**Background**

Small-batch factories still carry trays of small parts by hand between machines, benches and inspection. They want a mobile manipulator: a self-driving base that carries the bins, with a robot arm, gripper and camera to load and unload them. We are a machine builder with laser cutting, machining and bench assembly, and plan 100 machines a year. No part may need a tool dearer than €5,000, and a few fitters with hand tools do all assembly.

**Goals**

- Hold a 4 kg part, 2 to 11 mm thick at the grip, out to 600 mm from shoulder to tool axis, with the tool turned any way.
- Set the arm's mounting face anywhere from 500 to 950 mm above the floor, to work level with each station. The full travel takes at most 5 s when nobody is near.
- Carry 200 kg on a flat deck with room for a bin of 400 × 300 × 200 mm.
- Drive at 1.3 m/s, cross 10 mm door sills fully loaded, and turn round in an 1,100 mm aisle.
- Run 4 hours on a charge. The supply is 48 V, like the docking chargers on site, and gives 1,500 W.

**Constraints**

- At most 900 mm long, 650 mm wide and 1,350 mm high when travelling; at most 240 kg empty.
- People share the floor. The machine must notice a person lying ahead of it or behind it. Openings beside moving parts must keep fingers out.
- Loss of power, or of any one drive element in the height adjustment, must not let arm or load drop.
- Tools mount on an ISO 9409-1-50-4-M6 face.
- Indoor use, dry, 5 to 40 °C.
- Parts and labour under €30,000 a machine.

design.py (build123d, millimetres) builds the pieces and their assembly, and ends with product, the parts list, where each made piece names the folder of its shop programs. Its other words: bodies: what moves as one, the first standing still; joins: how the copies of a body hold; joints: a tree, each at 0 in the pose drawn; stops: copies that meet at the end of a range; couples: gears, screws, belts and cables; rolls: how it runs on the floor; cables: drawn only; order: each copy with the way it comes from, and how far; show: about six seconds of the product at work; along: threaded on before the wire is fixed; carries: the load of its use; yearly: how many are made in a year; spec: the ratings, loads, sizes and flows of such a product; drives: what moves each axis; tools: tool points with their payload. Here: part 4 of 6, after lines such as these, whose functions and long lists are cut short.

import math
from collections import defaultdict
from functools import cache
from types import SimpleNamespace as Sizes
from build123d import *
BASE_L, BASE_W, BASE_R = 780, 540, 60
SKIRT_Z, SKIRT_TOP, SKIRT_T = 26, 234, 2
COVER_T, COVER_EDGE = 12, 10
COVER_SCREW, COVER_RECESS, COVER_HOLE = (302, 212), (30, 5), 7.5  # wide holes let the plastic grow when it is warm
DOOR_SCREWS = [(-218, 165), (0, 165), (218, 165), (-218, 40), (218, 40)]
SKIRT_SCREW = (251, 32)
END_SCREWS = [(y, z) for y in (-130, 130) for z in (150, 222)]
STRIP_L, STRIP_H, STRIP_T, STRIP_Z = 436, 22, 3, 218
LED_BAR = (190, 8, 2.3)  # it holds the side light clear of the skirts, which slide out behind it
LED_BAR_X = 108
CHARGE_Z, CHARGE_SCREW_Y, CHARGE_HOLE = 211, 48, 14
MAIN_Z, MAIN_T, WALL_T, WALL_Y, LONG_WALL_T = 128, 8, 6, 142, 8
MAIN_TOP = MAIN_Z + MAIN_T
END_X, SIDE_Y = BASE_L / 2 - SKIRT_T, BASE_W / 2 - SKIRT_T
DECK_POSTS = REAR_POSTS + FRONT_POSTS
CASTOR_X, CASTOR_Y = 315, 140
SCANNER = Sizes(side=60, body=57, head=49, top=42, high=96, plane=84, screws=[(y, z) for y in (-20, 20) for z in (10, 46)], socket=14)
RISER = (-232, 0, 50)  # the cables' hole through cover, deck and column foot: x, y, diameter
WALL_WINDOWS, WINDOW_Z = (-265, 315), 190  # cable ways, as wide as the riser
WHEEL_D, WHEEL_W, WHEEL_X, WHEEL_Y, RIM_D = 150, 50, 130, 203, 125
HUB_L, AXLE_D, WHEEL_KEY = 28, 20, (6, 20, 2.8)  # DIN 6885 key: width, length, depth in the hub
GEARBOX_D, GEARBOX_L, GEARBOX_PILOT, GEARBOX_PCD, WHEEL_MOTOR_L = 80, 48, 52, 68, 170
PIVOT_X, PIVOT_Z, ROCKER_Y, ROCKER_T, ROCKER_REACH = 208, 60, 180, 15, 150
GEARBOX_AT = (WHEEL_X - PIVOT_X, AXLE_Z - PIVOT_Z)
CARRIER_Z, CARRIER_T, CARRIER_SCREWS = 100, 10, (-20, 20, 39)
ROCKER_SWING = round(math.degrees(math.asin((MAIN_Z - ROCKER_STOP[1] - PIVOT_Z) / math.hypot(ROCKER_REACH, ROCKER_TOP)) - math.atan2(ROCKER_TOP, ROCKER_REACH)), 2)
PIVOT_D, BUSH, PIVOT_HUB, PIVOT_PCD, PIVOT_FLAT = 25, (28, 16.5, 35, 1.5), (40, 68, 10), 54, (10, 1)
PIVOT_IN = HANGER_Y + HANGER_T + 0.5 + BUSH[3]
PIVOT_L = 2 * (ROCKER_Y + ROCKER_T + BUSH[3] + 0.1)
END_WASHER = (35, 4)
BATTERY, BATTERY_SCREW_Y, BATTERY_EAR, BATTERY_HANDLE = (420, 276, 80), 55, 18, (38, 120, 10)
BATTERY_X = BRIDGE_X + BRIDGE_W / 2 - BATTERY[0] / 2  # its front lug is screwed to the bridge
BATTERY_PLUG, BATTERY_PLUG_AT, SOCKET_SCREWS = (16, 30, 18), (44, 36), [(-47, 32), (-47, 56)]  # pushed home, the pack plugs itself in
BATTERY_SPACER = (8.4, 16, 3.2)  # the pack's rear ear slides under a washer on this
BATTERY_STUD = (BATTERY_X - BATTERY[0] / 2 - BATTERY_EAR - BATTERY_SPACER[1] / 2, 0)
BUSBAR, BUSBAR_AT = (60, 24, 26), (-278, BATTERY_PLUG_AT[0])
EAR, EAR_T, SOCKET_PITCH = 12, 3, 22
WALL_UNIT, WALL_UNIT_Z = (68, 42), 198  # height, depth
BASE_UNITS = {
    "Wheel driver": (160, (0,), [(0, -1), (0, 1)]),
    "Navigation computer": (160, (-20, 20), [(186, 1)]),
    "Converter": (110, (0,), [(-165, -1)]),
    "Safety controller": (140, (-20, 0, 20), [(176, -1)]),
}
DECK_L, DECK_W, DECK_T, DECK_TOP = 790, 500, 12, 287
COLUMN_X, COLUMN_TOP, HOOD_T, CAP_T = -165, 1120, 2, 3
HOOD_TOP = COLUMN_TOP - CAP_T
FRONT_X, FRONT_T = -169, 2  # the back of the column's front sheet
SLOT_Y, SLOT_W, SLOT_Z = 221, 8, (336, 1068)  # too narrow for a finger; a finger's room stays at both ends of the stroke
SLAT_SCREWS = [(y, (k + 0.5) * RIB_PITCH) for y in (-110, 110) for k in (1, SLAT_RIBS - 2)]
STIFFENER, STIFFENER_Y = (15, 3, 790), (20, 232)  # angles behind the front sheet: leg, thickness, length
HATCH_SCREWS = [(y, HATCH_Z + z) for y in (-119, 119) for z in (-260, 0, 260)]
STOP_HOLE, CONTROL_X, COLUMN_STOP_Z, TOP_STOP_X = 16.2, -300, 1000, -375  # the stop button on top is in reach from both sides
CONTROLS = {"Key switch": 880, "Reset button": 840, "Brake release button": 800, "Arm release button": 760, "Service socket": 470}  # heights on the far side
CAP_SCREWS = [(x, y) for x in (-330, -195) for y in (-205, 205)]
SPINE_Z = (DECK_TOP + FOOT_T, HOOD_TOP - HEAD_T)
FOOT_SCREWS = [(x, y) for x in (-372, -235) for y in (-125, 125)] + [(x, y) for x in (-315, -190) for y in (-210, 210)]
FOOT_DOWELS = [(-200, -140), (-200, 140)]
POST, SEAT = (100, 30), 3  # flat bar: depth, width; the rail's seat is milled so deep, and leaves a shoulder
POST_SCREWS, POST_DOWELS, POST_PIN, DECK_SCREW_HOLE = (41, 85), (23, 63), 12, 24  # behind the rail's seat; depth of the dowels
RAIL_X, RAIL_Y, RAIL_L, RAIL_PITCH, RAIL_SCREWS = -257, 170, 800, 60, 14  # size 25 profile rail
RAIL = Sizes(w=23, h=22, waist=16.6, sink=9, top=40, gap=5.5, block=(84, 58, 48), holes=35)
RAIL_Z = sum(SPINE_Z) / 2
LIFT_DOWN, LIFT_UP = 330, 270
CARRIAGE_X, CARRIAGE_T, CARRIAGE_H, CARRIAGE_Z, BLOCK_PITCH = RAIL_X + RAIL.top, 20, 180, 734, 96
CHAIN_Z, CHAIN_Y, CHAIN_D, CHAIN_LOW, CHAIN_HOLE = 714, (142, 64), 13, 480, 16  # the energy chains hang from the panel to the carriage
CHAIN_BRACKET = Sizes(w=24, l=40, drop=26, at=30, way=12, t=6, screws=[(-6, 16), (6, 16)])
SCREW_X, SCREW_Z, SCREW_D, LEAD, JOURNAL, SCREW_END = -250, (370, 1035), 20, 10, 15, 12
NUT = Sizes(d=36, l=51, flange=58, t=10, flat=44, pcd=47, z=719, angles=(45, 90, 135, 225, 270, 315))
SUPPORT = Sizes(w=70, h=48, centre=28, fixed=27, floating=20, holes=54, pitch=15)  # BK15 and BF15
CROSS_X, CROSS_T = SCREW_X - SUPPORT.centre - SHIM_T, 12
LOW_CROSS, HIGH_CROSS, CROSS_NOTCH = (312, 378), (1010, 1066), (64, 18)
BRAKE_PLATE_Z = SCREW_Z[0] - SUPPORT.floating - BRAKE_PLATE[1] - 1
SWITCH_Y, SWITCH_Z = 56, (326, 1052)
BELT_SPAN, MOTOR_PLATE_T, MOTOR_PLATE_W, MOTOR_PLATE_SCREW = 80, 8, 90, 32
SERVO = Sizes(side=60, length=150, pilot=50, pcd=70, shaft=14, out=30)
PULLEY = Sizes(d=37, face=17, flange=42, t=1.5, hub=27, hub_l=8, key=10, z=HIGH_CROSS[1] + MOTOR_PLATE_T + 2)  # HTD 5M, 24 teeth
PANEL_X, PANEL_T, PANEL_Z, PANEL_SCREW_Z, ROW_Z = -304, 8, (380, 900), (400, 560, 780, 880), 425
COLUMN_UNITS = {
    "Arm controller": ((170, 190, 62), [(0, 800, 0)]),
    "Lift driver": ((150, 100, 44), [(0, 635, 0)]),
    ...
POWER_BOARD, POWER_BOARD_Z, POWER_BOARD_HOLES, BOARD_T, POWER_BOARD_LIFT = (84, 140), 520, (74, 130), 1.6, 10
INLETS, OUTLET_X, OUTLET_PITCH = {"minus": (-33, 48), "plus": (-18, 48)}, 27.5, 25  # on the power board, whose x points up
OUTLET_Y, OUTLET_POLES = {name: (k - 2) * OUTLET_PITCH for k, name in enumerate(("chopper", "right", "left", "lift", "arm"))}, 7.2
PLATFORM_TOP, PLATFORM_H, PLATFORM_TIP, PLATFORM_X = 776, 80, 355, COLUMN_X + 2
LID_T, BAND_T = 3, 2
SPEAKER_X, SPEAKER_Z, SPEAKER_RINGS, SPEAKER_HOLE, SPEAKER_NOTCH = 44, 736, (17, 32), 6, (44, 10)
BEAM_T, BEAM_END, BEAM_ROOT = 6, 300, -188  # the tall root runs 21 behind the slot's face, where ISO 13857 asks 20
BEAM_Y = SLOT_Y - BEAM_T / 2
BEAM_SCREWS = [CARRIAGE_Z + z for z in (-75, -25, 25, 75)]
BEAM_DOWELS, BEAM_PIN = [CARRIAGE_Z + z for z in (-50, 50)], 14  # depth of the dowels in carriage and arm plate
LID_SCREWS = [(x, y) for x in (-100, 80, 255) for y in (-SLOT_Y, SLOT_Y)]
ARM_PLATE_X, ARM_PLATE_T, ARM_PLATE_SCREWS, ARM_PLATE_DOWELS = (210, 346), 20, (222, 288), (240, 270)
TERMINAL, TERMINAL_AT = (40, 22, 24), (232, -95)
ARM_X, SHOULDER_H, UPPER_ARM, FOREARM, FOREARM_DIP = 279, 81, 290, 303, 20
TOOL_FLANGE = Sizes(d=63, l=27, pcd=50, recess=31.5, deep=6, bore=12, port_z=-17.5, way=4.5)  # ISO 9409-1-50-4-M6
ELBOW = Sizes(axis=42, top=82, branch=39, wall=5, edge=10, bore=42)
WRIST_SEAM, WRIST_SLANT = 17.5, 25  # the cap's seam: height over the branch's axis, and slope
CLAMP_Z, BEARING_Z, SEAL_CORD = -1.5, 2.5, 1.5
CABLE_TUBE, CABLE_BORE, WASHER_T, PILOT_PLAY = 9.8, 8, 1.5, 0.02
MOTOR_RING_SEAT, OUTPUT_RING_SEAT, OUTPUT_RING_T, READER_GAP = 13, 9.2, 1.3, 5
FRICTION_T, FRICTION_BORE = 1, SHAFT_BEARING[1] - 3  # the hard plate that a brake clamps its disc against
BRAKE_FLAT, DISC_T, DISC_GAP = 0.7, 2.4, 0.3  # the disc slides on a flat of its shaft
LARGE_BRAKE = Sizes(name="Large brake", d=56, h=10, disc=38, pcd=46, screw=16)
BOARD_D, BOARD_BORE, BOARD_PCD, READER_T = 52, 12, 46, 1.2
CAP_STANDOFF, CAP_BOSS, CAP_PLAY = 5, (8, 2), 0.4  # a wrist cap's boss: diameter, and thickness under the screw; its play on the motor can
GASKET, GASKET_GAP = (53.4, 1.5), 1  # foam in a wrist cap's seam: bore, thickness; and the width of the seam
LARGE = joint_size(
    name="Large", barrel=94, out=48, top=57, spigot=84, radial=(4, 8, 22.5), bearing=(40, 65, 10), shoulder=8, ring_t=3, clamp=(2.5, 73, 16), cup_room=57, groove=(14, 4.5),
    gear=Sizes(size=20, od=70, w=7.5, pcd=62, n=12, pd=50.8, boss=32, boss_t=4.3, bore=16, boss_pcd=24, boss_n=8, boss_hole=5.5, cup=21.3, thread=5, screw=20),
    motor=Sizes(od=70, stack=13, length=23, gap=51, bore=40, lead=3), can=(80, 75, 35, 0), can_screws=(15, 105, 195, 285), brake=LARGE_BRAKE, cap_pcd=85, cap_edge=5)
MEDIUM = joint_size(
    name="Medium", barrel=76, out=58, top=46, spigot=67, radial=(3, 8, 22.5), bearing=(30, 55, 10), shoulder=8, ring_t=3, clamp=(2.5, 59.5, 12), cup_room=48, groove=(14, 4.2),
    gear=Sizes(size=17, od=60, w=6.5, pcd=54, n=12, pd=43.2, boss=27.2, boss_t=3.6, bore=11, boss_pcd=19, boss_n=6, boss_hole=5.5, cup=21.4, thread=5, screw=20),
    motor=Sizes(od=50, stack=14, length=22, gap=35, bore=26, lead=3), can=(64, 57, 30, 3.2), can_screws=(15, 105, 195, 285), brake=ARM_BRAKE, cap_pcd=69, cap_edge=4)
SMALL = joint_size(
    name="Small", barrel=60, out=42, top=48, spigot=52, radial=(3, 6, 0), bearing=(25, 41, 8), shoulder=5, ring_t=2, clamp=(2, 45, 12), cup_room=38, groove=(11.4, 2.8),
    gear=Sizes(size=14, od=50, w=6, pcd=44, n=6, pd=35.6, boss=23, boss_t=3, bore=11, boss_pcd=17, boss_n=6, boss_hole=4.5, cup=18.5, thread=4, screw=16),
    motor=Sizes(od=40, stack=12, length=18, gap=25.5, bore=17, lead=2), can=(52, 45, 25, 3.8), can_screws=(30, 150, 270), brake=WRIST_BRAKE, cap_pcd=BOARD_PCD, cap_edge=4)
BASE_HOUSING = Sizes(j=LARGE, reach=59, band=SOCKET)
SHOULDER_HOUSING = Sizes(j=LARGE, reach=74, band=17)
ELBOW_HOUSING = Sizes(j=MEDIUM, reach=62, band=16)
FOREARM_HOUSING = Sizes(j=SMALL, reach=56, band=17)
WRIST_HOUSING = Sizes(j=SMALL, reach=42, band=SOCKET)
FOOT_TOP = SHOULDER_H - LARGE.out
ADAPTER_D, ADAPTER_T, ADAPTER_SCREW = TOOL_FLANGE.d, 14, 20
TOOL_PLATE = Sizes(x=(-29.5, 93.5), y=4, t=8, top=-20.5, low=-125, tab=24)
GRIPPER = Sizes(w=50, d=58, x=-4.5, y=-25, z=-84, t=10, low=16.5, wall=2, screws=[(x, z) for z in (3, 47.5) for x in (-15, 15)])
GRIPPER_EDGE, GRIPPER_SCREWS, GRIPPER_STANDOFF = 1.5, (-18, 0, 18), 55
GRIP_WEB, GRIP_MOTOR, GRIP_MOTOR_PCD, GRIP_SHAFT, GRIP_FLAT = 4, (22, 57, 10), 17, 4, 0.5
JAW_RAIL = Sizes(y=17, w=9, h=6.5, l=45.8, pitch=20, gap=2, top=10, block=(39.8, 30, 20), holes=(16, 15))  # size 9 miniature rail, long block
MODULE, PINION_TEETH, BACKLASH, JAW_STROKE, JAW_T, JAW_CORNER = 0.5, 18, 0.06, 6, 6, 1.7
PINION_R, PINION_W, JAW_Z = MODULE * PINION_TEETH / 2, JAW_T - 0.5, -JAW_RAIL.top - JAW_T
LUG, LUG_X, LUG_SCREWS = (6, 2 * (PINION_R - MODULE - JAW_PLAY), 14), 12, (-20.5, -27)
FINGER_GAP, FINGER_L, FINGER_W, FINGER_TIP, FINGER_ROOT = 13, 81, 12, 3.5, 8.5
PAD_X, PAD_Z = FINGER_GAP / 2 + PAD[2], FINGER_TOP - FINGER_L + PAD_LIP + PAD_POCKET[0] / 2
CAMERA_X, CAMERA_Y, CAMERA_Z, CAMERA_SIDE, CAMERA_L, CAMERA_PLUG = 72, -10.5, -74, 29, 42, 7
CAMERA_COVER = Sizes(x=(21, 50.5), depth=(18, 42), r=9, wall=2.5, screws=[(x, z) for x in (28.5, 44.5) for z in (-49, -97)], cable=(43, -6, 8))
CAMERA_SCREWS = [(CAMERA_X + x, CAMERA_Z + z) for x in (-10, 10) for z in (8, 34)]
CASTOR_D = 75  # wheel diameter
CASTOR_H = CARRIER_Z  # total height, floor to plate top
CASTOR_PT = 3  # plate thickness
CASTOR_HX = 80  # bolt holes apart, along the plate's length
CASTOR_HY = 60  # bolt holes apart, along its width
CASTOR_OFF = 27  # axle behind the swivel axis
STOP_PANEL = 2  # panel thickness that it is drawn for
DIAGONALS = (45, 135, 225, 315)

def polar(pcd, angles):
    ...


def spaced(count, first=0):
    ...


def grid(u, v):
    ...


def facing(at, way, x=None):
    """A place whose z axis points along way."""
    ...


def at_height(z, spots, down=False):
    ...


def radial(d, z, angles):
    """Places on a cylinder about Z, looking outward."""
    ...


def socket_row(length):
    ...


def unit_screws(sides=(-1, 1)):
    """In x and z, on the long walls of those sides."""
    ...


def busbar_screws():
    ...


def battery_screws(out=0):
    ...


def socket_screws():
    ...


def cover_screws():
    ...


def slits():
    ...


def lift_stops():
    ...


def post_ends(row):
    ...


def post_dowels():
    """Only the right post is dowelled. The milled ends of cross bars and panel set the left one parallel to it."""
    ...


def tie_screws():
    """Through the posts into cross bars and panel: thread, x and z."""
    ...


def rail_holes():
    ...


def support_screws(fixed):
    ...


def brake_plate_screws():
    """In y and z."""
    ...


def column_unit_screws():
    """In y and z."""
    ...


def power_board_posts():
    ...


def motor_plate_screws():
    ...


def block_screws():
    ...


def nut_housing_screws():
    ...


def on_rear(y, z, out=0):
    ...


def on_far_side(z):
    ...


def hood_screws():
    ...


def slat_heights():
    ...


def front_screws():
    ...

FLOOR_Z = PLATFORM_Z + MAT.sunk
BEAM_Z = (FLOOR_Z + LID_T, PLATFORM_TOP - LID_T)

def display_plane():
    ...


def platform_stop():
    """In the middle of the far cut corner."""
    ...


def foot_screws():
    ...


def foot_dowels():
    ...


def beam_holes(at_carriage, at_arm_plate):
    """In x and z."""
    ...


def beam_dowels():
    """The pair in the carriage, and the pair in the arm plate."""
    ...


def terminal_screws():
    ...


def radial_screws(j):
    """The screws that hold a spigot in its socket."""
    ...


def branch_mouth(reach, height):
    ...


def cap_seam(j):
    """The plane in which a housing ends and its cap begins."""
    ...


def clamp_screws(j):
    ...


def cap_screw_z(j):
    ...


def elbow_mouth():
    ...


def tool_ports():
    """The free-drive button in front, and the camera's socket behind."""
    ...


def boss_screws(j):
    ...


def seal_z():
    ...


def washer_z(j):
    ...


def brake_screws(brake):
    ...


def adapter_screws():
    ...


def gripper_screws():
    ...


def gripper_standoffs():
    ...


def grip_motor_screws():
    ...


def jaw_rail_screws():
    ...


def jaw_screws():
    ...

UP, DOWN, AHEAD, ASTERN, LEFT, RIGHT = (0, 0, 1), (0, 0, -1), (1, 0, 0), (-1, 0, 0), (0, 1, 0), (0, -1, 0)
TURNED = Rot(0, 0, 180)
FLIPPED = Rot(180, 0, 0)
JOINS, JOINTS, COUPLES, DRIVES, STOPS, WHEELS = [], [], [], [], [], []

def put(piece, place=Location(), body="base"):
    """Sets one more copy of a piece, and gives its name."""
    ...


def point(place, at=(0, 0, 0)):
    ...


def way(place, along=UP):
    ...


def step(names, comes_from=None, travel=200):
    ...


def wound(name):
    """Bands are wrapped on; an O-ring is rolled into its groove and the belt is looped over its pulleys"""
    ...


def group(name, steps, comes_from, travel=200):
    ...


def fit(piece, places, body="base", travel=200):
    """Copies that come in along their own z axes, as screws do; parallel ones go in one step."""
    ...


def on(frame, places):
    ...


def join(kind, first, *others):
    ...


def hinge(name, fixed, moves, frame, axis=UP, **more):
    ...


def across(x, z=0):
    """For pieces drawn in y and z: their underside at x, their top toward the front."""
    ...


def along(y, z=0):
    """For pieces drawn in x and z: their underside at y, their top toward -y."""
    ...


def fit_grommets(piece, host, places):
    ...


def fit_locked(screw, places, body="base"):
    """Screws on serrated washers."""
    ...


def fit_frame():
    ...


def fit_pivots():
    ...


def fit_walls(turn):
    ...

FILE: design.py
def fit_castor(place, corner):
    rocker, swivel, wheel = (f"{corner} {part}" for part in ("rocker", "castor", "castor wheel"))
    plate = place * Rot(0, 0, 90)  # across the fork, so that a driver passes its axle
    parts = [put("Castor plate", plate, rocker), put("Castor fork", place, swivel), put("Castor wheel", place, wheel)]
    hinge(swivel, rocker, swivel, place)
    hinge(wheel, swivel, wheel, Pos(point(place, (-CASTOR_OFF, 0, CASTOR_D / 2 - CASTOR_H))), LEFT)
    WHEELS.append([wheel, parts[2]])
    return step(parts, DOWN) + fit_locked("Cap screw M8x12", on(plate, at_height(-CASTOR_PT, grid(CASTOR_HX, CASTOR_HY), down=True)), rocker)


def corner_name(end, side):
    return f"{'left' if side > 0 else 'right'} {'front' if end > 0 else 'rear'}"


def fit_rocker(end, side):
    """end and side are 1 at the front and on the left."""
    corner, hand = corner_name(end, side), -end * side
    body, name = corner + " rocker", corner + " wheel"
    frame = (TURNED if side > 0 else Rot()) * along(-ROCKER_Y, PIVOT_Z) * Pos(hand * PIVOT_X, 0)
    axle, out, inward = frame * Pos(hand * GEARBOX_AT[0], GEARBOX_AT[1]), way(frame), way(frame, DOWN)
    rocker, hub = put("Rocker", frame if hand > 0 else frame * Pos(0, 0, ROCKER_T) * Rot(0, 180, 0), body), put("Rocker hub", frame, body)
    bushes = [put("Rocker bush", frame * place, body) for place in (Pos(0, 0, ROCKER_T), Pos(0, 0, PIVOT_IN - ROCKER_Y) * FLIPPED)]
    join("press", hub, *bushes)
    steps = step(rocker) + step(hub, inward) + fit("Cap screw M6x25", on(frame, at_height(ROCKER_T, polar(PIVOT_PCD, spaced(4)))), body)
    steps += step(bushes[0], out) + step(bushes[1], inward)
    motor = [put("Wheel gearmotor", axle * Rot(0, 0, 90 * hand), body), put("Wheel gearmotor shaft", axle, name)]
    steps += step(motor, inward) + fit("Cap screw M6x25", on(axle, at_height(ROCKER_T, polar(GEARBOX_PCD, DIAGONALS))), body)
    carrier = put("Castor carrier", Plane((end * PIVOT_X, 0, CARRIER_Z + CARRIER_T * (hand > 0)), (end, 0, 0), (0, 0, -hand)).location, body)
    steps += step(carrier, UP) + fit("Cap screw M8x20", at_height(CARRIER_Z + CARRIER_T, [(end * (PIVOT_X + x), side * (ROCKER_Y + ROCKER_T / 2)) for x in CARRIER_SCREWS]), body)
    steps += fit_castor(Pos(end * CASTOR_X, side * CASTOR_Y, CARRIER_Z) * Rot(0, 0, 180 * (end < 0)), corner)
    washer = frame * Pos(0, 0, PIVOT_L / 2 - ROCKER_Y)
    steps = group(body, steps, out, 300) + fit("Sunk end washer", [washer]) + fit("Countersunk screw M6x16", [washer * Pos(0, 0, END_WASHER[1])])
    seat = axle * Pos(0, 0, WHEEL_Y - ROCKER_Y)
    wheel, tyre = put("Wheel hub", seat, name), put("Tyre", seat, name)
    join("glue", wheel, tyre)
    steps += group(name, step(wheel) + step(tyre, out), out) + fit("End washer", [seat * Pos(0, 0, HUB_L)], name) + fit("Cap screw M8x20", [seat * Pos(0, 0, HUB_L + END_WASHER[1])], name)
    hinge(name, body, name, Pos(point(seat, (0, 0, WHEEL_W / 2))), LEFT)
    DRIVES.append({"joint": name, "by": motor, "rated": 18, "peak": 54, "speed": 1150, "brake": True})  # 1.27 N m x 15 x 0.95; 1.5 m/s
    WHEELS.append([name, tyre])
    hinge(body, "base", body, Pos(point(frame)), (0, -end, 0), range=[-ROCKER_SWING, ROCKER_SWING], holds_by="load")  # the floor sets it
    first = 1 + 2 * (end > 0) + (side > 0)
    STOPS.extend([{"joint": body, "at": -ROCKER_SWING, "between": [rocker, f"Rocker stop-{first}"]}, {"joint": body, "at": ROCKER_SWING, "between": [carrier, f"Rocker stop-{first + 4}"]}])
    return steps


def on_wall(side, x, z, out=0):
    return facing((x, side * (WALL_Y + LONG_WALL_T + out), z), (0, side, 0), AHEAD)


def fit_electrics():
    stud = Pos(*BATTERY_STUD, MAIN_TOP)
    washer = stud * Pos(0, 0, BATTERY_SPACER[2])
    steps = fit("Spacer washer", [stud]) + fit("End washer", [washer]) + fit_locked("Cap screw M8x16", [washer * Pos(0, 0, END_WASHER[1])])
    steps += fit("Battery socket", [Pos(BATTERY_X - BATTERY[0] / 2, 0, MAIN_TOP)]) + fit("Cap screw M4x10", at_height(MAIN_TOP + EAR_T, socket_screws()))
    steps += step(put("Battery", Pos(BATTERY_X, 0, MAIN_TOP)), AHEAD, 620) + fit("Cap screw M6x16", battery_screws(EAR_T))
    steps += fit("Minus busbar", [Pos(*BUSBAR_AT, MAIN_TOP)]) + fit("Cap screw M4x10", at_height(MAIN_TOP + EAR_T, busbar_screws()))
    for name, (_, _, spots) in BASE_UNITS.items():
        steps += fit(name, [on_wall(side, x, WALL_UNIT_Z) for x, side in spots])
    return steps + fit("Cap screw M4x10", [on_wall(side, x, z, EAR_T) for side in (-1, 1) for x, z in unit_screws([side])])


def fit_stop_button(place, body="base", panel=STOP_PANEL):
    """Nut and contacts are brought up from below, and put on from behind."""
    parts = [put(f"Stop button {part}", place * Pos(0, 0, (STOP_PANEL - panel) * (part == "nut")), body) for part in ("body", "head", "nut", "contacts")]
    return step(parts[:2], way(place)) + [{"put": parts[2:], "path": [[round(20 * v, 2) for v in way(place, DOWN)], [0, 0, -80]]}]


def fit_skirt(turn, front):
    end = "Front" if front else "Rear"
    skirt, bumper = put(f"{end} skirt", turn), put("Bumper", turn)
    join("glue", skirt, bumper)  # on the carrier's foam tape
    steps = step(skirt) + step(bumper, way(turn, AHEAD))
    for side in (1, -1):
        corner = turn * Pos(BASE_L / 2 - BASE_R, side * (BASE_W / 2 - BASE_R)) * Rot(0, 0, 45 * side - 45)
        inward = way(corner, (-math.sqrt(0.5), -math.sqrt(0.5), 0))
        panel, guide, led = put(f"{end} lamp panel", corner), put(f"{end} light guide", corner), put("Lamp LED", corner)
        join("glue", panel, skirt, guide)
        join("glue", guide, led)
        steps += step(panel, inward, 100) + step(guide, inward, 100) + step(led, inward, 100)
    face = turn * across(BASE_L / 2)
    steps = group(f"{end.lower()} skirt", steps, way(turn, AHEAD), 420)
    steps += fit("Button screw M4x8", on(face, at_height(0, END_SCREWS)) + [turn * facing((SKIRT_SCREW[0], side * BASE_W / 2, SKIRT_SCREW[1]), (0, side, 0)) for side in (-1, 1)])
    if not front:
        block = face * Pos(0, CHARGE_Z)
        steps += step(put("Charging block", block), ASTERN)
        steps += fit("Button screw M4x16", on(block, at_height(6, [(side * CHARGE_SCREW_Y, 0) for side in (-1, 1)])))
    return steps


def fit_base():
    steps = fit_frame() + fit_pivots()
    for end, side in grid(2, 2):
        steps += fit_rocker(end, side)
    steps += fit_electrics()
    steps += fit_walls(Rot()) + fit_walls(TURNED) + fit_skirt(Rot(), True) + fit_skirt(TURNED, False)
    for k, turn in enumerate((Rot(), TURNED), 1):
        side = turn * along(-SIDE_Y)
        door, lip = put("Side door", side), put("Door lip", side)
        join("glue", door, lip)
        steps += group(f"side door {k}", step(door) + step(lip, way(side, DOWN)), way(side)) + fit("Button screw M4x8", on(side, at_height(SKIRT_T, DOOR_SCREWS)))
        bars = [put("Side LED bar", side * Pos(x, STRIP_Z)) for x in (-LED_BAR_X, LED_BAR_X)]
        strip = put("Side light", side * Pos(0, STRIP_Z, LED_BAR[2]))
        join("glue", f"Side arch-{k}", *bars)
        join("glue", strip, *bars)
        steps += step(bars, way(side)) + step(strip, way(side))
    cover = put("Top cover", Pos(0, 0, SKIRT_TOP))
    lights = [put("Slit light", Pos(x, y, SKIRT_TOP + COVER_T - STRIP_T)) for x, y in slits() if x < 0]
    join("glue", cover, *lights)
    steps += step(cover, UP) + step(lights, UP) + fit("Button screw M6x16", at_height(SKIRT_TOP + COVER_T - COVER_RECESS[1], cover_screws()))
    deck = put("Deck", Pos(0, 0, DECK_TOP - DECK_T))
    steps += group("deck", step(deck) + fit_grommets("Large grommet", deck, at_height(DECK_TOP - DECK_T, [RISER[:2]], down=True)), UP)
    return steps + fit("Countersunk screw M10x30", at_height(DECK_TOP, DECK_POSTS))  # flush with the deck


def fit_chain_brackets(places, body="base"):
    return fit("Chain bracket", places, body, 30) + fit("Cap screw M4x12", [screw for place in places for screw in on(place, at_height(CHAIN_BRACKET.t, CHAIN_BRACKET.screws))], body, 30)


def fit_spine():
    rails = [Plane((RAIL_X, side * RAIL_Y, RAIL_Z), UP, AHEAD).location for side in (-1, 1)]
    foot, head = put("Spine foot", Pos(0, 0, DECK_TOP)), put("Spine head", Pos(0, 0, SPINE_Z[1]))
    posts = [put("Spine post", place) for place in rails]
    ties = [put("Lower cross bar", across(CROSS_X - CROSS_T)), put("Upper cross bar", across(CROSS_X - CROSS_T)), put("Equipment panel", across(PANEL_X))]
    low, top = ([put("Dowel 6x20", Pos(x, y, z)) for x, y in post_dowels()] for z in (SPINE_Z[0] + POST_PIN - 20, SPINE_Z[1] - POST_PIN))
    join("press", posts[0], *low, *top)
    steps = step(posts[0]) + step(low, DOWN, 30) + step(top, UP, 30)  # the ladder is bolted up first, with both rail seats on a surface plate
    for piece in (*ties, posts[1]):
        steps += step(piece, LEFT, 60)
    for size, length in ((6, 45), (4, 40)):
        steps += fit(f"Cap screw M{size}x{length}", [facing((x, side * (RAIL_Y + POST[1] / 2), z), (0, side, 0)) for m, x, z in tie_screws() if m == size for side in (-1, 1)])
    steps += step(foot, DOWN) + fit("Countersunk screw M8x30", at_height(DECK_TOP, post_ends(POST_SCREWS), down=True))
    steps += step(head, UP) + fit("Countersunk screw M8x30", at_height(HOOD_TOP, post_ends(POST_SCREWS)))
    steps = group("spine", steps, UP) + fit_grommets("Large grommet", foot, at_height(SPINE_Z[0], [RISER[:2]]))
    steps += fit_chain_brackets([across(PANEL_X + PANEL_T, CHAIN_Z) * Pos(side * CHAIN_Y[0], 0) for side in (-1, 1)])
    pins = [put("Dowel 6x20", Pos(x, y, DECK_TOP - 10)) for x, y in FOOT_DOWELS]
    join("press", "Deck-1", *pins)
    steps = step(pins, UP) + steps
    for rear in (True, False):
        screws = [put("Cap screw M10x25", Pos(x, y, SPINE_Z[0])) for x, y in FOOT_SCREWS if (x < RAIL_X) == rear]
        steps += [{"put": screws, "path": [[0, 0, 40], [-150 if rear else 150, 0, 0]]}]
    steps += fit("Lift stop", at_height(SPINE_Z[0], lift_stops()) + at_height(SPINE_Z[1], lift_stops(), down=True), travel=30)
    for place in rails:
        blocks = [put("Rail block", place * Pos(CARRIAGE_Z - RAIL_Z + side * BLOCK_PITCH / 2, 0), "platform") for side in (-1, 1)]
        steps += step([put("Rail", place), *blocks], AHEAD)
        screws = [(x, put("Cap screw M6x25", place * Pos(x, 0, RAIL.h - RAIL.sink))) for x in rail_holes()]
        covered = [name for x, name in screws if abs(x + RAIL_Z - CARRIAGE_Z) < CARRIAGE_H / 2 + 8]
        steps += step([name for _, name in screws if name not in covered], AHEAD)
        steps += [{**step(covered, AHEAD)[0], "aside": {block: [0, 0, 220] for block in blocks}}]
    return steps


def fit_lift():
    axis, motor_axis = Pos(SCREW_X, 0), Pos(SCREW_X - BELT_SPAN, 0)
    nut_seat, fixed, floating = axis * Pos(0, 0, NUT.z), axis * Pos(0, 0, SCREW_Z[1]), axis * Pos(0, 0, SCREW_Z[0] - SUPPORT.floating)
    screw, nut = put("Ball screw", axis, "ball screw"), put("Ball nut", nut_seat, "platform")
    housing = put("Nut housing", nut_seat, "platform")
    races = [put("Fixed support race", fixed, "ball screw"), put("Floating support race", floating, "ball screw")]
    wheel = put("Screw pulley", axis * Pos(0, 0, PULLEY.z), "ball screw")
    join("press", screw, races[1])  # the lock nut clamps the other race
    unit = step([screw, nut]) + step(housing, UP, 450) + fit("Cap screw M5x20", on(nut_seat, at_height(-NUT.t, polar(NUT.pcd, NUT.angles), down=True)), "platform")
    unit += step([put("Fixed support", fixed), races[0]], UP) + fit("Lock nut", [fixed * Pos(0, 0, SUPPORT.fixed)], "ball screw") + step([put("Floating support", floating), races[1]], DOWN)
    unit += step(put("Key 4x16", axis * Pos(0, 0, PULLEY.z + PULLEY.key), "ball screw"), AHEAD, 20) + step(wheel, UP) + fit("Set screw M4x6", on(axis * Pos(0, 0, PULLEY.z), radial(SCREW_END + 12, PULLEY.hub_l / 2, [90])), "ball screw")
    steps = fit("Support shim", [across(CROSS_X, z) for y, z in support_screws(True) + support_screws(False) if y > 0])
    steps += group("screw unit", unit, AHEAD) + fit("Cap screw M6x40", on(across(SCREW_X + 3.5), at_height(0, support_screws(True) + support_screws(False))))

    seat = axis * Pos(0, 0, BRAKE_PLATE_Z)
    brake = [put("Large brake disc", seat * FLIPPED * Pos(0, 0, DISC_GAP), "ball screw"), put("Large brake", seat * FLIPPED)]
    unit = step(put("Brake plate", seat)) + step(brake, DOWN, 30) + fit("Cap screw M2.5x16", on(seat * FLIPPED, at_height(LARGE_BRAKE.h, brake_screws(LARGE_BRAKE))), travel=30)
    steps += [{"group": "screw brake", "steps": unit}, {"put": ["@screw brake"], "path": [[0, 0, -18], [150, 0, 0]]}]
    steps += fit("Cap screw M4x20", [facing((CROSS_X - CROSS_T, y, z), ASTERN) for y, z in brake_plate_screws()], travel=40)

    seat, pulley_seat = motor_axis * Pos(0, 0, HIGH_CROSS[1]), motor_axis * Pos(0, 0, PULLEY.z)
    motor = [put("Lift motor", seat), put("Lift motor shaft", seat, "lift motor")]
    pinion = put("Motor pulley", pulley_seat, "lift motor")
    unit = step(motor) + fit("Motor plate", [seat]) + fit("Cap screw M5x16", on(seat, at_height(MOTOR_PLATE_T, polar(SERVO.pcd, DIAGONALS))))
    unit += step(put("Key 5x16", pulley_seat * Pos(0, 0, PULLEY.key), "lift motor"), AHEAD, 20) + step(pinion, UP) + fit("Set screw M4x6", on(pulley_seat, radial(SERVO.shaft + 12, PULLEY.hub_l / 2, [90])), "lift motor")
    steps += group("motor unit", unit, ASTERN) + fit("Cap screw M6x16", on(seat, at_height(MOTOR_PLATE_T, motor_plate_screws())))
    belt = put("Lift belt", Pos(SCREW_X - BELT_SPAN / 2, 0, PULLEY.z + PULLEY.hub_l + PULLEY.t + 1))
    steps += wound(belt) + fit("Proximity switch", [facing((CARRIAGE_X - 2, SWITCH_Y, z), AHEAD) for z in SWITCH_Z])
    steps += fit("Switch nut", [facing((CROSS_X - CROSS_T, SWITCH_Y, z), ASTERN) for z in SWITCH_Z])

    seat = across(CARRIAGE_X, CARRIAGE_Z)
    carriage = put("Carriage", seat, "platform")
    steps += group("carriage", step(carriage) + fit_chain_brackets([Plane((CARRIAGE_X, side * CHAIN_Y[1], CHAIN_Z), RIGHT, ASTERN).location for side in (-1, 1)], "platform"), AHEAD)
    steps += fit("Cap screw M6x20", on(seat, at_height(CARRIAGE_T - 7, block_screws())), "platform") + fit("Cap screw M6x25", on(seat, at_height(CARRIAGE_T - 7, nut_housing_screws())), "platform")
    JOINTS.append({"name": "lift", "type": "slide", "on": "base", "moves": "platform", "at": [CARRIAGE_X, 0, CARRIAGE_Z], "axis": list(UP), "range": [-LIFT_DOWN, LIFT_UP]})
    hinge("ball screw", "base", "ball screw", fixed)
    hinge("lift motor", "base", "lift motor", pulley_seat)
    COUPLES.append({"follows": "ball screw", "drive": "lift", "ratio": -360 / LEAD, "between": [screw, nut], "unit": True})
    COUPLES.append({"follows": "lift motor", "drive": "ball screw", "between": [pinion, wheel], "belt": belt})
    # While anyone stands in the scanners' field, the driver's safely limited speed holds the whole stroke to 30 mm/s.
    # A touch on the switch mat then stops the platform within 2 of the mat's 8, and it backs up 30 before the brakes fall in.
    DRIVES.append({"joint": "lift", "by": motor, "rated": 680, "peak": 2000, "speed": 150, "brake": True})  # 1.27 N m x 2 pi x 0.86 / 10 mm
    STOPS.extend([{"joint": "lift", "at": -LIFT_DOWN, "between": [carriage, "Lift stop-1"]}, {"joint": "lift", "at": LIFT_UP, "between": [carriage, "Lift stop-3"]}])
    return steps


def on_panel(y, z, out=0):
    return Plane((PANEL_X - out, y, z), RIGHT, ASTERN).location


def fit_panel():
    steps = [s for name, (_, spots) in COLUMN_UNITS.items() for s in fit(name, [on_panel(y, z) * Rot(0, 0, turn) for y, z, turn in spots])]
    steps += fit("Cap screw M4x10", [on_panel(y, z, EAR_T) for y, z in column_unit_screws()]) + fit("Standoff M3x10", [on_panel(y, z) for y, z in power_board_posts()])
    steps += fit("Power board", [on_panel(0, POWER_BOARD_Z, POWER_BOARD_LIFT) * Rot(0, 0, 90)])
    return steps + fit("Cap screw M3x6", [on_panel(y, z, POWER_BOARD_LIFT + BOARD_T) for y, z in power_board_posts()])


def fit_column_front():
    face = FRONT_X + FRONT_T
    front = put("Column front", across(FRONT_X))
    angles = [put("Front stiffener", Plane((FRONT_X, side * y, RAIL_Z), (0, 0, side), ASTERN).location) for y in STIFFENER_Y for side in (-1, 1)]
    join("weld", front, *angles)  # TIG stitch welds
    steps = step(front) + step(angles, ASTERN) + step([put("Ribbed slat", across(face, z)) for z in slat_heights()], AHEAD)
    steps += fit("Button screw M3x5", [facing((FRONT_X, y, low + z), ASTERN) for low in slat_heights() for y, z in SLAT_SCREWS])
    seals = [put("Brush strip", across(face) * Pos(y, sum(SLOT_Z) / 2) * turn * Pos(BEAM_T / 2 + 0.3, 0)) for y in (-SLOT_Y, SLOT_Y) for turn in (Rot(), TURNED)]
    join("glue", front, *seals)
    return group("column front", steps + step(seals, AHEAD), AHEAD) + fit("Button screw M4x8", on(across(face), at_height(0, front_screws())))


def fit_platform():
    under = BEAM_Z[1] - ARM_PLATE_T
    plate = put("Arm plate", Pos(0, 0, under), "platform")
    steps = step([put("Beam", along(y + BEAM_T / 2), "platform") for y in (-SLOT_Y, SLOT_Y)], AHEAD, 100) + step(plate, UP)
    for host, spots in zip(("Carriage-1", plate), beam_dowels()):
        for side in (-1, 1):
            pins = [put("Dowel 6x20", facing((x, side * (BEAM_Y - BEAM_PIN), z), (0, side, 0)), "platform") for x, z in spots]
            join("press", host, *pins)
            steps += step(pins, (0, side, 0), 40)
    steps += fit("Cap screw M8x20", [facing((x, side * (BEAM_Y + BEAM_T), z), (0, side, 0)) for side in (-1, 1) for x, z in beam_holes(BEAM_SCREWS, ARM_PLATE_SCREWS)], "platform")
    steps += fit("Platform terminal", [Pos(*TERMINAL_AT, under) * FLIPPED * Rot(0, 0, 90)], "platform") + fit("Cap screw M4x10", at_height(under - EAR_T, terminal_screws(), down=True), "platform")
    top, band = put("Platform top", Pos(0, 0, BEAM_Z[1]), "platform"), put("Platform band", body="platform")
    speaker = put("Loudspeaker", facing((SPEAKER_X, BAND_T - DECK_W / 2, SPEAKER_Z), RIGHT), "platform")
    window = display_plane().location
    display = [put("Display", window, "platform"), put("Display screen", window, "platform")]
    join("weld", top, band)  # TIG, ground flush
    join("glue", band, speaker, display[0])
    steps += group("platform cover", step(top) + step(band, DOWN) + step(speaker, LEFT, 60) + step(display, way(window, DOWN), 40), UP, 100)
    return steps + fit("Countersunk screw M3x10", at_height(PLATFORM_TOP, LID_SCREWS), "platform") + fit_stop_button(platform_stop(), "platform")


def fit_floor():
    floor, mat = (put(name, Pos(0, 0, FLOOR_Z), "platform") for name in ("Platform floor", "Switch mat"))
    join("glue", floor, mat)
    return group("platform floor", step(floor) + step(mat, DOWN), DOWN, 60) + fit("Countersunk screw M3x10", at_height(FLOOR_Z, LID_SCREWS, down=True), "platform")


def fit_hood():
    hood, cap = put("Hood"), put("Hood cap", Pos(0, 0, HOOD_TOP))
    join("weld", hood, cap)  # TIG, ground flush
    nuts = [put("Clinch nut", on_rear(y, z, -HOOD_T) * FLIPPED) for y, z in HATCH_SCREWS]
    join("press", hood, *nuts)
    steps = step(hood) + step(nuts, AHEAD) + step(cap, UP) + fit_stop_button(on_far_side(COLUMN_STOP_Z)) + fit_stop_button(Pos(TOP_STOP_X, 0, COLUMN_TOP), panel=CAP_T)
    for name, z in CONTROLS.items():
        steps += fit(name, [on_far_side(z)], travel=40) + step(put("Fixing ring", on_far_side(z)), RIGHT, 40)
    steps = group("hood", steps, ASTERN, 300) + fit_grommets("Hole plug", cap, at_height(COLUMN_TOP, [(SCREW_X, 0)]))
    steps += fit("Button screw M4x8", hood_screws()) + fit("Countersunk screw M3x10", at_height(COLUMN_TOP, CAP_SCREWS))
    return steps + fit("Hatch", [TURNED * across(DECK_L / 2)]) + fit("Button screw M4x6", [on_rear(y, z, HOOD_T) for y, z in HATCH_SCREWS])


# the arm's joints: z toward the cap, x along the housing's branch
DIP = math.radians(FOREARM_DIP)
ARM_FOOT = Pos(ARM_X, 0, PLATFORM_TOP)
J1 = ARM_FOOT * Pos(0, 0, FOOT_TOP) * Rot(0, 0, -90)
J2 = J1 * Plane((BASE_HOUSING.reach, 0, LARGE.out), UP, AHEAD).location
J3 = J2 * Pos(UPPER_ARM, 0, LARGE.out - MEDIUM.out) * TURNED
ELBOW_SEAT = Plane(J3.position, (-math.cos(DIP), 0, -math.sin(DIP)), LEFT).location
J4 = ELBOW_SEAT * Pos(FOREARM, 0, ELBOW.axis - SMALL.out) * TURNED
J5 = Plane(J4.position + Vector(-SMALL.out, -WRIST_HOUSING.reach, 0), LEFT, AHEAD).location
J6 = Plane(J5.position + Vector(-WRIST_HOUSING.reach, 0, -SMALL.out), AHEAD, UP).location
TOOL = J6 * Pos(0, 0, -TOOL_FLANGE.l)
GRIP = TOOL * Pos(GRIPPER.x, GRIPPER.y, GRIPPER.z)


def mouth_of(frame, h):
    return frame * branch_mouth(h.reach, h.j.out)

def build_joint(name, housing, h, frame, link, output, driven):
    """The steps that build one joint on the bench, its motor, and the steps that shut it once its neighbours are plugged in.
    link carries the housing; driven turns with the flange, which is clocked like output."""
    j, n, rotor = h.j, h.j.name, name + " rotor"
    cap_side, out_side = way(frame), way(frame, DOWN)
    case = put(housing, frame, link)
    races = [put(f"{n} roller outer ring", frame, link), put(f"{n} roller inner ring", output, driven)]
    steps = step(case) + step(races, out_side, 30) + step(put(f"{n} outer clamp", frame, link), out_side, 30)
    steps += fit(f"Cap screw M{j.clamp[0]}x8", on(frame, at_height(CLAMP_Z + j.clamp[0], clamp_screws(j), down=True)), link, 30)
    flange = step(put(f"{n} output flange", output, driven)) + wound(put(f"{n} seal", output * Pos(0, 0, seal_z()), driven))
    steps += group(name + " flange", flange, out_side, 30)
    cup = put(f"{n} flexspline", output, driven)
    tube = put(f"{n} cable tube", output, driven)
    steps += step(put(f"{n} inner clamp", output, driven), cap_side, 100) + step(cup, cap_side, 100) + step(tube, cap_side, 100)
    steps += fit(f"Cap screw M{j.gear.thread}x{j.gear.screw}", on(output, at_height(washer_z(j) + WASHER_T, boss_screws(j))), driven, 100)
    lip = put("Grease seal", output * Pos(0, 0, j.spline_z - 2), driven)
    steps += step(lip, cap_side, 100) + step(put(f"{n} circular spline", frame, link), cap_side, 100)

    shaft, magnets, wave = (put(f"{n} {part}", frame, rotor) for part in ("motor shaft", "rotor", "wave generator"))
    plate, can, stator = (put(f"{n} {part}", frame, link) for part in ("front plate", "motor can", "stator"))
    front, rear = ([put("Shaft bearing inner ring", frame * Pos(0, 0, z), rotor), put("Shaft bearing outer ring", frame * Pos(0, 0, z), link)] for z in (j.front_z, j.rear_z))
    core = step(shaft) + step(magnets, out_side, 50) + step(front, out_side, 30) + step(plate, out_side, 30) + step(wave, out_side, 30) + step(rear, cap_side, 30)
    steps += group(name + " core", core, cap_side, 100) + fit("Cap screw M3x16", on(frame, at_height(j.can_z - 3, polar(j.gear.pcd, spaced(j.gear.n)))), link, 100)
    steps += group(name + " motor", step(can) + step(stator, out_side, 40), cap_side, 100)
    steps += fit(f"Cap screw M2.5x{j.can[2]}", on(frame, at_height(j.back_z - j.can[3], polar(j.can[1], j.can_screws))), link, 80)

    seat, brake, standoff = frame * Pos(0, 0, j.brake_z), j.brake, READER_GAP + (j.brake.h + FRICTION_T) * (j is not LARGE)
    steps += fit("Large friction plate" if j is LARGE else "Small friction plate", [frame * Pos(0, 0, j.back_z)], link, 50)
    steps += step([put(brake.name + " disc", seat * Pos(0, 0, DISC_GAP), rotor), put(brake.name, seat, link)], cap_side, 50)
    steps += fit(f"Cap screw M2.5x{brake.screw}", on(seat, at_height(brake.h, brake_screws(brake))), link, 50)
    fast, slow = put("Motor encoder ring", frame * Pos(0, 0, j.encoder_z), rotor), put("Output encoder ring", output * Pos(0, 0, j.encoder_z - OUTPUT_RING_T), driven)
    steps += step(fast, cap_side, 30) + step(slow, cap_side, 30) + fit(f"Standoff M2.5x{standoff}", on(frame, at_height(j.board_z - standoff, polar(BOARD_PCD, DIAGONALS))), link, 50)
    board, reader = put("Drive board", frame * Pos(0, 0, j.board_z), link), put("Encoder reader", frame * Pos(0, 0, j.board_z - READER_T), link)
    steps += group(name + " board", step(board) + step(reader, out_side, 10), cap_side, 30)
    steps += fit(f"Standoff M2.5x{CAP_STANDOFF}" if j is SMALL else "Cap screw M2.5x5", on(frame, at_height(j.board_z + BOARD_T, polar(BOARD_PCD, DIAGONALS))), link, 30)
    if j is SMALL:
        gasket = put("Cap gasket", frame * cap_seam(j).location * Pos(0, -GASKET_GAP / 2 * math.tan(math.radians(WRIST_SLANT))), link)
        join("glue", case, gasket)
        steps += step(gasket, cap_side, 60)
    shut = step(put(f"{n} cap", frame, link), cap_side, 50) + fit("Button screw M2.5x5" if j is SMALL else "Cap screw M2.5x8", on(frame, at_height(cap_screw_z(j), polar(j.cap_pcd, DIAGONALS))), link, 30)
    join("press", shaft, front[0], rear[0], wave)  # the wave generator's seat holds over 10 N m, against 1.5
    join("press", plate, front[1])
    join("press", tube, lip)
    join("glue", shaft, magnets)
    join("glue", can, stator)
    join("glue", shaft, fast)  # both rings sit on shoulders in low-strength compound, and pull off by hand; all else then unscrews
    join("glue", tube, slow)
    join("solder", board, reader)
    COUPLES.append({"follows": rotor, "drive": name, "ratio": -100, "between": [wave, cup], "unit": True})
    return steps, [stator, magnets], shut


def plug(j, socket, mouth, body, band):
    """Radial screws into a socket, and the band over them."""
    screws = fit(f"Countersunk screw M{j.radial[0]}x{10 if j is LARGE else 8}", on(mouth, radial_screws(j)), body, 20)
    band = put(band, mouth, body)
    join("glue", socket, band)
    return screws + wound(band)


def fit_arm():
    shoulder_mouth, forearm = mouth_of(J2, SHOULDER_HOUSING), ELBOW_SEAT * elbow_mouth()
    sockets = [ARM_FOOT * Pos(0, 0, FOOT_TOP), mouth_of(J1, BASE_HOUSING), ELBOW_SEAT * FLIPPED, mouth_of(J5, WRIST_HOUSING), mouth_of(J6, WRIST_HOUSING), J6]
    links = ["platform", "shoulder", "upper arm", "forearm", "wrist 1", "wrist 2", "tool"]
    table = [
        ("Base housing", BASE_HOUSING, J1, UP, (-88, 268), 64, 107, 180),
        ("Shoulder housing", SHOULDER_HOUSING, J2, DOWN, (-130, 130), 64, 107, 180),
        ("Elbow housing", ELBOW_HOUSING, J3, DOWN, (FOREARM_DIP - 45, FOREARM_DIP + 225), 38, 70, 225),
        ("Forearm housing", FOREARM_HOUSING, J4, UP, (-178 - FOREARM_DIP, 178 - FOREARM_DIP), 14, 36, 225),
        ("Wrist housing", WRIST_HOUSING, J5, UP, (-128, 128), 14, 36, 225),
        ("Wrist housing", WRIST_HOUSING, J6, UP, (-360, 360), 14, 36, 225)]
    built, caps = [], []
    for k, (housing, h, frame, axis, limits, rated, peak, speed) in enumerate(table):
        name = f"J{k + 1}"
        link, driven = (links[k + 1], links[k]) if k < 2 else (links[k], links[k + 1])  # J1 and J2 stand on their outputs
        steps, motor, shut = build_joint(name, housing, h, frame, link, sockets[k], driven)
        hinge(name, links[k], links[k + 1], frame, axis, range=list(limits))
        hinge(name + " rotor", link, name + " rotor", frame, axis if k >= 2 else tuple(-v for v in axis))
        DRIVES.append({"joint": name, "by": motor, "rated": rated, "peak": peak, "speed": speed, "brake": True})
        built.append(steps)
        caps += shut

    def socket_side(k):
        return way(sockets[k], DOWN)

    steps = built[0] + group("J2", built[1], way(sockets[1]), 60) + plug(LARGE, "Base housing-1", sockets[1], "shoulder", "Large band")
    steps += step(put("Arm foot", ARM_FOOT, "platform"), DOWN, 40) + plug(LARGE, "Arm foot-1", sockets[0], "platform", "Large band")
    steps += step(put("Upper arm tube", shoulder_mouth, "upper arm"), UP, 40) + plug(LARGE, "Shoulder housing-1", shoulder_mouth, "upper arm", "Shoulder band")
    steps += group("J3", built[2], UP, 40) + plug(MEDIUM, "Elbow housing-1", mouth_of(J3, ELBOW_HOUSING), "upper arm", "Elbow band")
    steps += step(put("Forearm elbow", ELBOW_SEAT, "forearm"), socket_side(2), 40) + plug(MEDIUM, "Forearm elbow-1", sockets[2], "forearm", "Medium band")
    steps += step(put("Forearm tube", forearm, "forearm"), way(forearm), 40) + plug(SMALL, "Forearm tube-1", forearm * FLIPPED, "forearm", "Small band")
    steps += group("J4", built[3], way(forearm), 40) + plug(SMALL, "Forearm housing-1", mouth_of(J4, FOREARM_HOUSING), "forearm", "Forearm band")
    steps += group("J5", built[4], socket_side(3), 40) + plug(SMALL, "Wrist housing-1", sockets[3], "wrist 1", "Small band")
    steps += group("J6", built[5], socket_side(4), 40) + plug(SMALL, "Wrist housing-2", sockets[4], "wrist 2", "Small band")
    flange = put("Tool flange", J6, "tool")
    ports = [put(name, J6 * place, "tool") for name, place in zip(("Free drive button", "Tool socket"), tool_ports())]
    join("glue", flange, *ports)
    steps += step(flange, DOWN, 40) + plug(SMALL, "Tool flange-1", J6, "tool", "Small band")
    for name, place in zip(ports, tool_ports()):
        steps += step(name, way(J6 * place), 20)
    pins = [put("Dowel 6x20", Pos(x, y, PLATFORM_TOP - 12), "platform") for x, y in foot_dowels()]
    join("press", "Arm plate-1", *pins)
    steps = step(pins, UP) + group("arm", steps + caps + fit_tool(), UP, 100)
    return steps + fit("Cap screw M8x35", at_height(BEAM_Z[1] - ARM_PLATE_T, foot_screws(), down=True), "platform")


def fit_tool():
    f, p = TOOL_FLANGE, TOOL_PLATE
    back = TOOL * along(p.y + p.t)
    adapter, pin = put("Tool adapter", TOOL, "tool"), put("Dowel 6x12", TOOL * Pos(f.pcd / 2, 0, -6), "tool")
    join("press", "Tool flange-1", pin)
    mount = step(adapter) + step(put("Tool plate", back, "tool"), DOWN, 20) + fit("Cap screw M4x16", on(TOOL, at_height(-6, adapter_screws())), "tool", 30)
    steps = step(pin, DOWN, 20) + group("tool mount", mount, DOWN, 30) + fit("Cap screw M6x22", on(TOOL, at_height(-ADAPTER_T, polar(f.pcd, DIAGONALS), down=True)), "tool", 130)

    seat = GRIP * Pos(0, 0, GRIP_WEB)
    clock = Rot(0, 0, 180 / PINION_TEETH)
    motor = [put("Gripper motor", seat, "tool"), put("Gripper motor shaft", seat * clock, "pinion")]
    body, pinion = put("Gripper body", GRIP, "tool"), put("Pinion", GRIP * Pos(0, 0, JAW_Z + 0.2) * clock, "pinion")
    join("glue", motor[1], pinion)  # the flat drives it; retaining compound keeps it up
    hand = step(body) + step(motor, UP, 90) + fit("Cap screw M2.5x10", on(GRIP, grip_motor_screws()), "tool", 30)
    jaws, fingers = [], []
    for name, turn in (("front jaw", GRIP), ("rear jaw", GRIP * TURNED)):
        rail = turn * Pos(0, JAW_RAIL.y) * FLIPPED
        hand += step([put("Jaw rail", rail, "tool"), put("Jaw block", rail * Pos(JAW_STROKE / 2, 0), name)], DOWN, 30)
        jaw, finger = put("Jaw", turn, name), put("Finger", turn * along(FINGER_W / 2), name)
        pad = put("Finger pad", turn * Plane((PAD_X, 0, PAD_Z), UP, ASTERN).location, name)
        join("glue", finger, pad)  # with silicone adhesive, on primer
        jaws += step(jaw, DOWN, 20) + fit("Cap screw M3x6", on(turn, at_height(JAW_Z + 3, jaw_screws(), down=True)), name, 20)
        fingers += group(name + " finger", step(finger) + step(pad, way(turn, ASTERN), 5), DOWN, 30) + fit("Button screw M3x10", [turn * facing((LUG_X + LUG[0], 0, z), AHEAD) for z in LUG_SCREWS], name, 20)
        JOINTS.append({"name": name, "type": "slide", "on": "tool", "moves": name, "at": point(turn, (0, JAW_RAIL.y, -JAW_RAIL.h / 2)), "axis": way(turn, ASTERN), "range": [0, JAW_STROKE]})
        COUPLES.append({"follows": name, "drive": "grip", "ratio": math.radians(PINION_R), "between": [jaw, pinion]})
        STOPS.extend({"joint": name, "at": at, "between": [jaw, body]} for at in (0, JAW_STROKE))
    hand += fit("Cap screw M4x14", on(GRIP, at_height(GRIPPER.t, jaw_rail_screws())), "tool", 70) + step(pinion, DOWN, 20) + jaws + fingers
    hinge("grip", "tool", "pinion", GRIP, range=[0, round(math.degrees(JAW_STROKE / PINION_R), 1)])
    DRIVES.append({"joint": "grip", "by": motor, "rated": 0.7, "peak": 1.4, "speed": 380, "brake": True})  # 70 N on each pad: at a friction of 0.6 they hold twice the payload
    steps += group("gripper", hand, RIGHT, 60) + fit("Cap screw M4x16", on(back, at_height(0, gripper_screws(), down=True)), "tool", 30)
    steps += fit(f"Standoff M3x{GRIPPER_STANDOFF}", on(back, at_height(p.t, gripper_standoffs())), "tool", 70) + step(put("Gripper cover", GRIP, "tool"), RIGHT, 70)
    steps += fit("Button screw M3x10", [GRIP * facing((x, -GRIPPER.d / 2 - GRIPPER.wall, z), RIGHT) for x, z in GRIPPER.screws], "tool", 30)
    steps += step(put("Camera", TOOL * Pos(CAMERA_X, CAMERA_Y, CAMERA_Z), "tool"), RIGHT, 50) + fit("Countersunk screw M3x12", on(back, at_height(0, CAMERA_SCREWS, down=True)), "tool", 30)
    cover, grommet = put("Camera cover", TOOL, "tool"), put("Camera grommet", TOOL * Pos(*CAMERA_COVER.cable[:2], p.top), "tool")
    join("press", cover, grommet)
    return steps + step(cover, RIGHT, 60) + step(grommet, UP, 5) + fit("Cap screw M3x20", on(back, at_height(p.t + 12, CAMERA_COVER.screws)), "tool", 40)


ORDER = fit_base() + fit_spine() + fit_lift() + fit_panel() + fit_column_front() + fit_platform() + fit_arm() + fit_hood() + fit_floor()


def run(body, *corners, frame=Location()):
    return [(body, Vector(point(frame, corner))) for corner in corners]


def cable(d, corners, finish="black rubber"):
    """Straight from corner to corner, with bends of a little over three diameters' radius."""
    legs = [b - a for (_, a), (_, b) in zip(corners, corners[1:])]
    backs = [0, *[3.3 * d * math.tan(math.radians(before.get_angle(after)) / 2) for before, after in zip(legs, legs[1:])], 0]
    shares = [leg.length / max(leg.length, 1.02 * (a + b)) for leg, a, b in zip(legs, backs, backs[1:])]
    through = [(*corners[0], legs[0])]
    for k, (before, after) in enumerate(zip(legs, legs[1:])):
        (body, corner), back = corners[k + 1], backs[k + 1] * min(shares[k:k + 2])
        through += [(body, corner - before.normalized() * back, before), (body, corner + after.normalized() * back, after)] if back > 0.3 else [(body, corner, before)]
    through.append((*corners[-1], legs[-1]))
    return {"d": d, "finish": finish, "through": [[body, [round(v, 2) for v in at], [round(v, 4) for v in along.normalized()]] for body, at, along in through]}


def pair(d, corners, aside, finish="black rubber", second=None):
    """Two leads that start side by side along aside, and stay parallel round every bend."""
    ways = [(b - a).normalized() for (_, a), (_, b) in zip(corners, corners[1:])]
    offsets = [(Vector(aside) - ways[0] * ways[0].dot(Vector(aside))).normalized() * 0.55 * d]
    for before, after in zip(ways, ways[1:] + ways[-1:]):
        offsets.append(offsets[-1] - before * offsets[-1].dot(before + after) / before.dot(before + after))
    return [cable(d, [(body, at + offset * side) for (body, at), offset in zip(corners, offsets)], colour) for side, colour in ((-1, finish), (1, second or finish))]


def wire(d, *corners, finish="black rubber"):
    return cable(d, run("base", *corners), finish)


RED, GREY, ORANGE, YELLOW, BLUE, MINUS = "red plastic", "grey plastic", "orange plastic", "yellow plastic", "blue plastic", "black rubber"
FEED_D, MOTOR_D = 4, 10  # a single core of 4 mm2; a motor's hybrid cable, 4 x 2.5 mm2 with brake and encoder pairs
BOARD_FACE, UNIT_FACE = PANEL_X - POWER_BOARD_LIFT - BOARD_T, WALL_Y + LONG_WALL_T + WALL_UNIT[1]
STUD_FACE = BOARD_FACE - 10  # where the lugs lie on the power board's studs
(MINUS_Z, INLET_Y), (PLUS_Z, _) = ((POWER_BOARD_Z + x, y) for x, y in INLETS.values())
OUTLET_Z = POWER_BOARD_Z + OUTLET_X
POLES = {RED: OUTLET_Z - OUTLET_POLES / 2, MINUS: OUTLET_Z + OUTLET_POLES / 2}


def from_socket(unit, side, column, row, lane, dx=0, dz=0):
    """Out of a socket of a unit on a long wall, as far as the lane in which the cable runs along the wheel guard."""
    length, rows, spots = BASE_UNITS[unit]
    x, z = spots[0][0] + socket_row(length)[column] + dx, WALL_UNIT_Z + rows[row] + dz
    return [(x, side * UNIT_FACE, z), (x, side * lane, z)]


def to_window(start, dx, dz, front=False, level_from=None):
    """On along the lane, and through a long wall's window into the middle bay. level_from: where it has come to the window's height."""
    (_, lane, high), x, z = start[-1], WALL_WINDOWS[front] + dx, WINDOW_Z + dz
    way = math.copysign(1, start[-1][0] - x)
    slope = [(level_from + 30 * way, lane, high), (level_from, lane, z)] if level_from else []
    turn = [(x - 42, lane, z), (x, math.copysign(174, lane), z)] if front else [(x, lane, z)]  # in front, inside the cover's pillar
    return [*start, *slope, *turn, (x, math.copysign(112, lane), z)]


def scanner_lead(turn, place, side, z):
    """Out of one of a scanner's sockets, as far as the height z."""
    x, y, floor = point(turn * place, (-SCANNER.socket, side * SCANNER.socket, 3))
    return [(x, y, floor), (x, y, z)]


def riser(upper, y, z, up):
    """From the height z through cover and deck, under the lower cross bar in one of two rows, to where it turns up behind the panel."""
    x, level = (RISER[0] + 6, SPINE_Z[0] + 21) if upper else (RISER[0] - 5, SPINE_Z[0] + 9)
    return [(x, y, z), (x, y, level), (PANEL_X - 8 + math.copysign(1, up[1]) * y / 2, y, level), (*up, level)]


def round_post(z, x=-374):
    """From the back of a control on the hood's far side, round the spine's post."""
    return [(CONTROL_X, DECK_W / 2 - 30, z), (CONTROL_X, 204, z), (-356, 204, z), (-374, 165, z), (x, 140, z)]


def supply_cables():
    socket, (bus_x, bus_y), low, top = BATTERY_X - BATTERY[0] / 2 - 39, BUSBAR_AT, ROW_Z - 21, ROW_Z + 21
    plug_z, bar_z, bar_top, service = MAIN_TOP + BATTERY_PLUG_AT[1], MAIN_TOP + 12, MAIN_TOP + BUSBAR[2], CONTROLS["Service socket"]
    (fuse_y, fuse_z, _), = COLUMN_UNITS["Service fuse"][1]
    cables = [
        wire(6, (socket, bus_y - 9, plug_z), (-200, bus_y - 9, plug_z), *riser(True, -12, plug_z, (-335, -44)), (-335, -44, low - 4), finish=RED),  # pack to main breaker
        wire(6, (socket, bus_y + 9, plug_z), (-202, bus_y + 9, plug_z), (-228, bus_y + 4, bar_z), (bus_x + BUSBAR[0] / 2, bus_y + 4, bar_z)),  # pack to minus busbar
        wire(6, (bus_x + 8, bus_y, bar_top), (bus_x + 8, bus_y, 212), *riser(False, 15, 212, (-372, INLET_Y)), (-372, INLET_Y, MINUS_Z), (STUD_FACE, INLET_Y, MINUS_Z)),  # busbar to power board
        wire(4, *to_window(from_socket("Converter", -1, 2, 0, 224, dz=4), -4, 12), (bus_x - 6, bus_y, WINDOW_Z + 12), (bus_x - 6, bus_y, bar_top)),  # converter to busbar
        wire(5, (-BASE_L / 2, 3, CHARGE_Z), (-345, 3, CHARGE_Z), (bus_x - 16, bus_y, CHARGE_Z), (bus_x - 16, bus_y, bar_top)),  # charging contacts to busbar
        wire(6, (-335, -44, top + 4), (-335, -44, top + 27), (-335, 28, top + 27), (-335, 28, top), finish=RED),  # breaker to contactor
        wire(6, (-335, 49, ROW_Z), (-335, 55, ROW_Z), finish=RED),  # contactor to contactor
        *pair(2, run("base", (-330, 97, ROW_Z + 16), (-330, 111, ROW_Z + 16)), UP, RED),  # the precharge relay bridges the second one
        wire(6, (-345, 70, top), (-345, INLET_Y + 10, PLUS_Z), (STUD_FACE, INLET_Y, PLUS_Z), finish=RED),  # contactor to power board
        *pair(FEED_D, run("base", (BOARD_FACE, OUTLET_Y["chopper"], OUTLET_Z), (-343, OUTLET_Y["chopper"], OUTLET_Z), (-343, -74, OUTLET_Z), (-324, -86, OUTLET_Z), (-324, -100, OUTLET_Z)), UP, RED, MINUS),
        wire(2.4, *round_post(service + 2), (-360, fuse_y, fuse_z), (PANEL_X - 30, fuse_y, fuse_z), finish=RED),  # service socket to its fuse
        wire(2.4, (-320, fuse_y - 11, fuse_z - 12), (-320, 104, fuse_z - 12), (-380, 104, 480), (-380, 104, 385), (-380, -12, 385), (-355, -12, 385), (-355, -12, low - 4), finish=RED),  # and on to the control breaker's output
        wire(2.4, *round_post(service - 2, -385), (-385, INLET_Y + 20, service - 2), (-350, INLET_Y + 8, MINUS_Z - 4), (STUD_FACE, INLET_Y + 5, MINUS_Z)),  # service socket to minus
        wire(5, (-BASE_L / 2, -3, CHARGE_Z), (-340, -3, CHARGE_Z), *riser(False, -15, CHARGE_Z, (-335, -84)), (-335, -84, low), finish=ORANGE),  # charging contacts to their contactor
        wire(6, (-335, -63, ROW_Z), (-335, -57, ROW_Z), finish=RED),  # and on to the breaker
        wire(4, (-335, -31, top - 6), (-335, -25, top - 6), finish=RED),  # main breaker to control breaker
        wire(4, *to_window(from_socket("Converter", -1, 0, 0, 208, dz=4), 12, 12), (-200, -16, WINDOW_Z + 4), *riser(True, -4, WINDOW_Z + 4, (-335, -12)), (-335, -12, low - 4), finish=RED),  # converter to control breaker
        *pair(FEED_D, run("base", (BOARD_FACE, OUTLET_Y["lift"], OUTLET_Z), (-336, OUTLET_Y["lift"], OUTLET_Z), (-336, OUTLET_Y["lift"], 585)), UP, RED, MINUS)]
    for k, (name, side, finish) in enumerate([("right", -1, RED), ("right", -1, MINUS), ("left", 1, MINUS), ("left", 1, RED)]):  # wheel drivers to power board
        x, z, outer = -352 - 6 * k, POLES[finish], finish == MINUS
        feed = to_window(from_socket("Wheel driver", side, 0, 0, 208 + 8 * outer, dx=8 * outer - 4), 12 - 8 * outer, -4, level_from=-110)
        cables.append(wire(FEED_D, *feed, *riser(False, 5 * k - 7.5, WINDOW_Z - 4 * outer, (x, -112)), (x, -112, z), (x, OUTLET_Y[name], z), (BOARD_FACE, OUTLET_Y[name], z), finish=finish))
    return cables
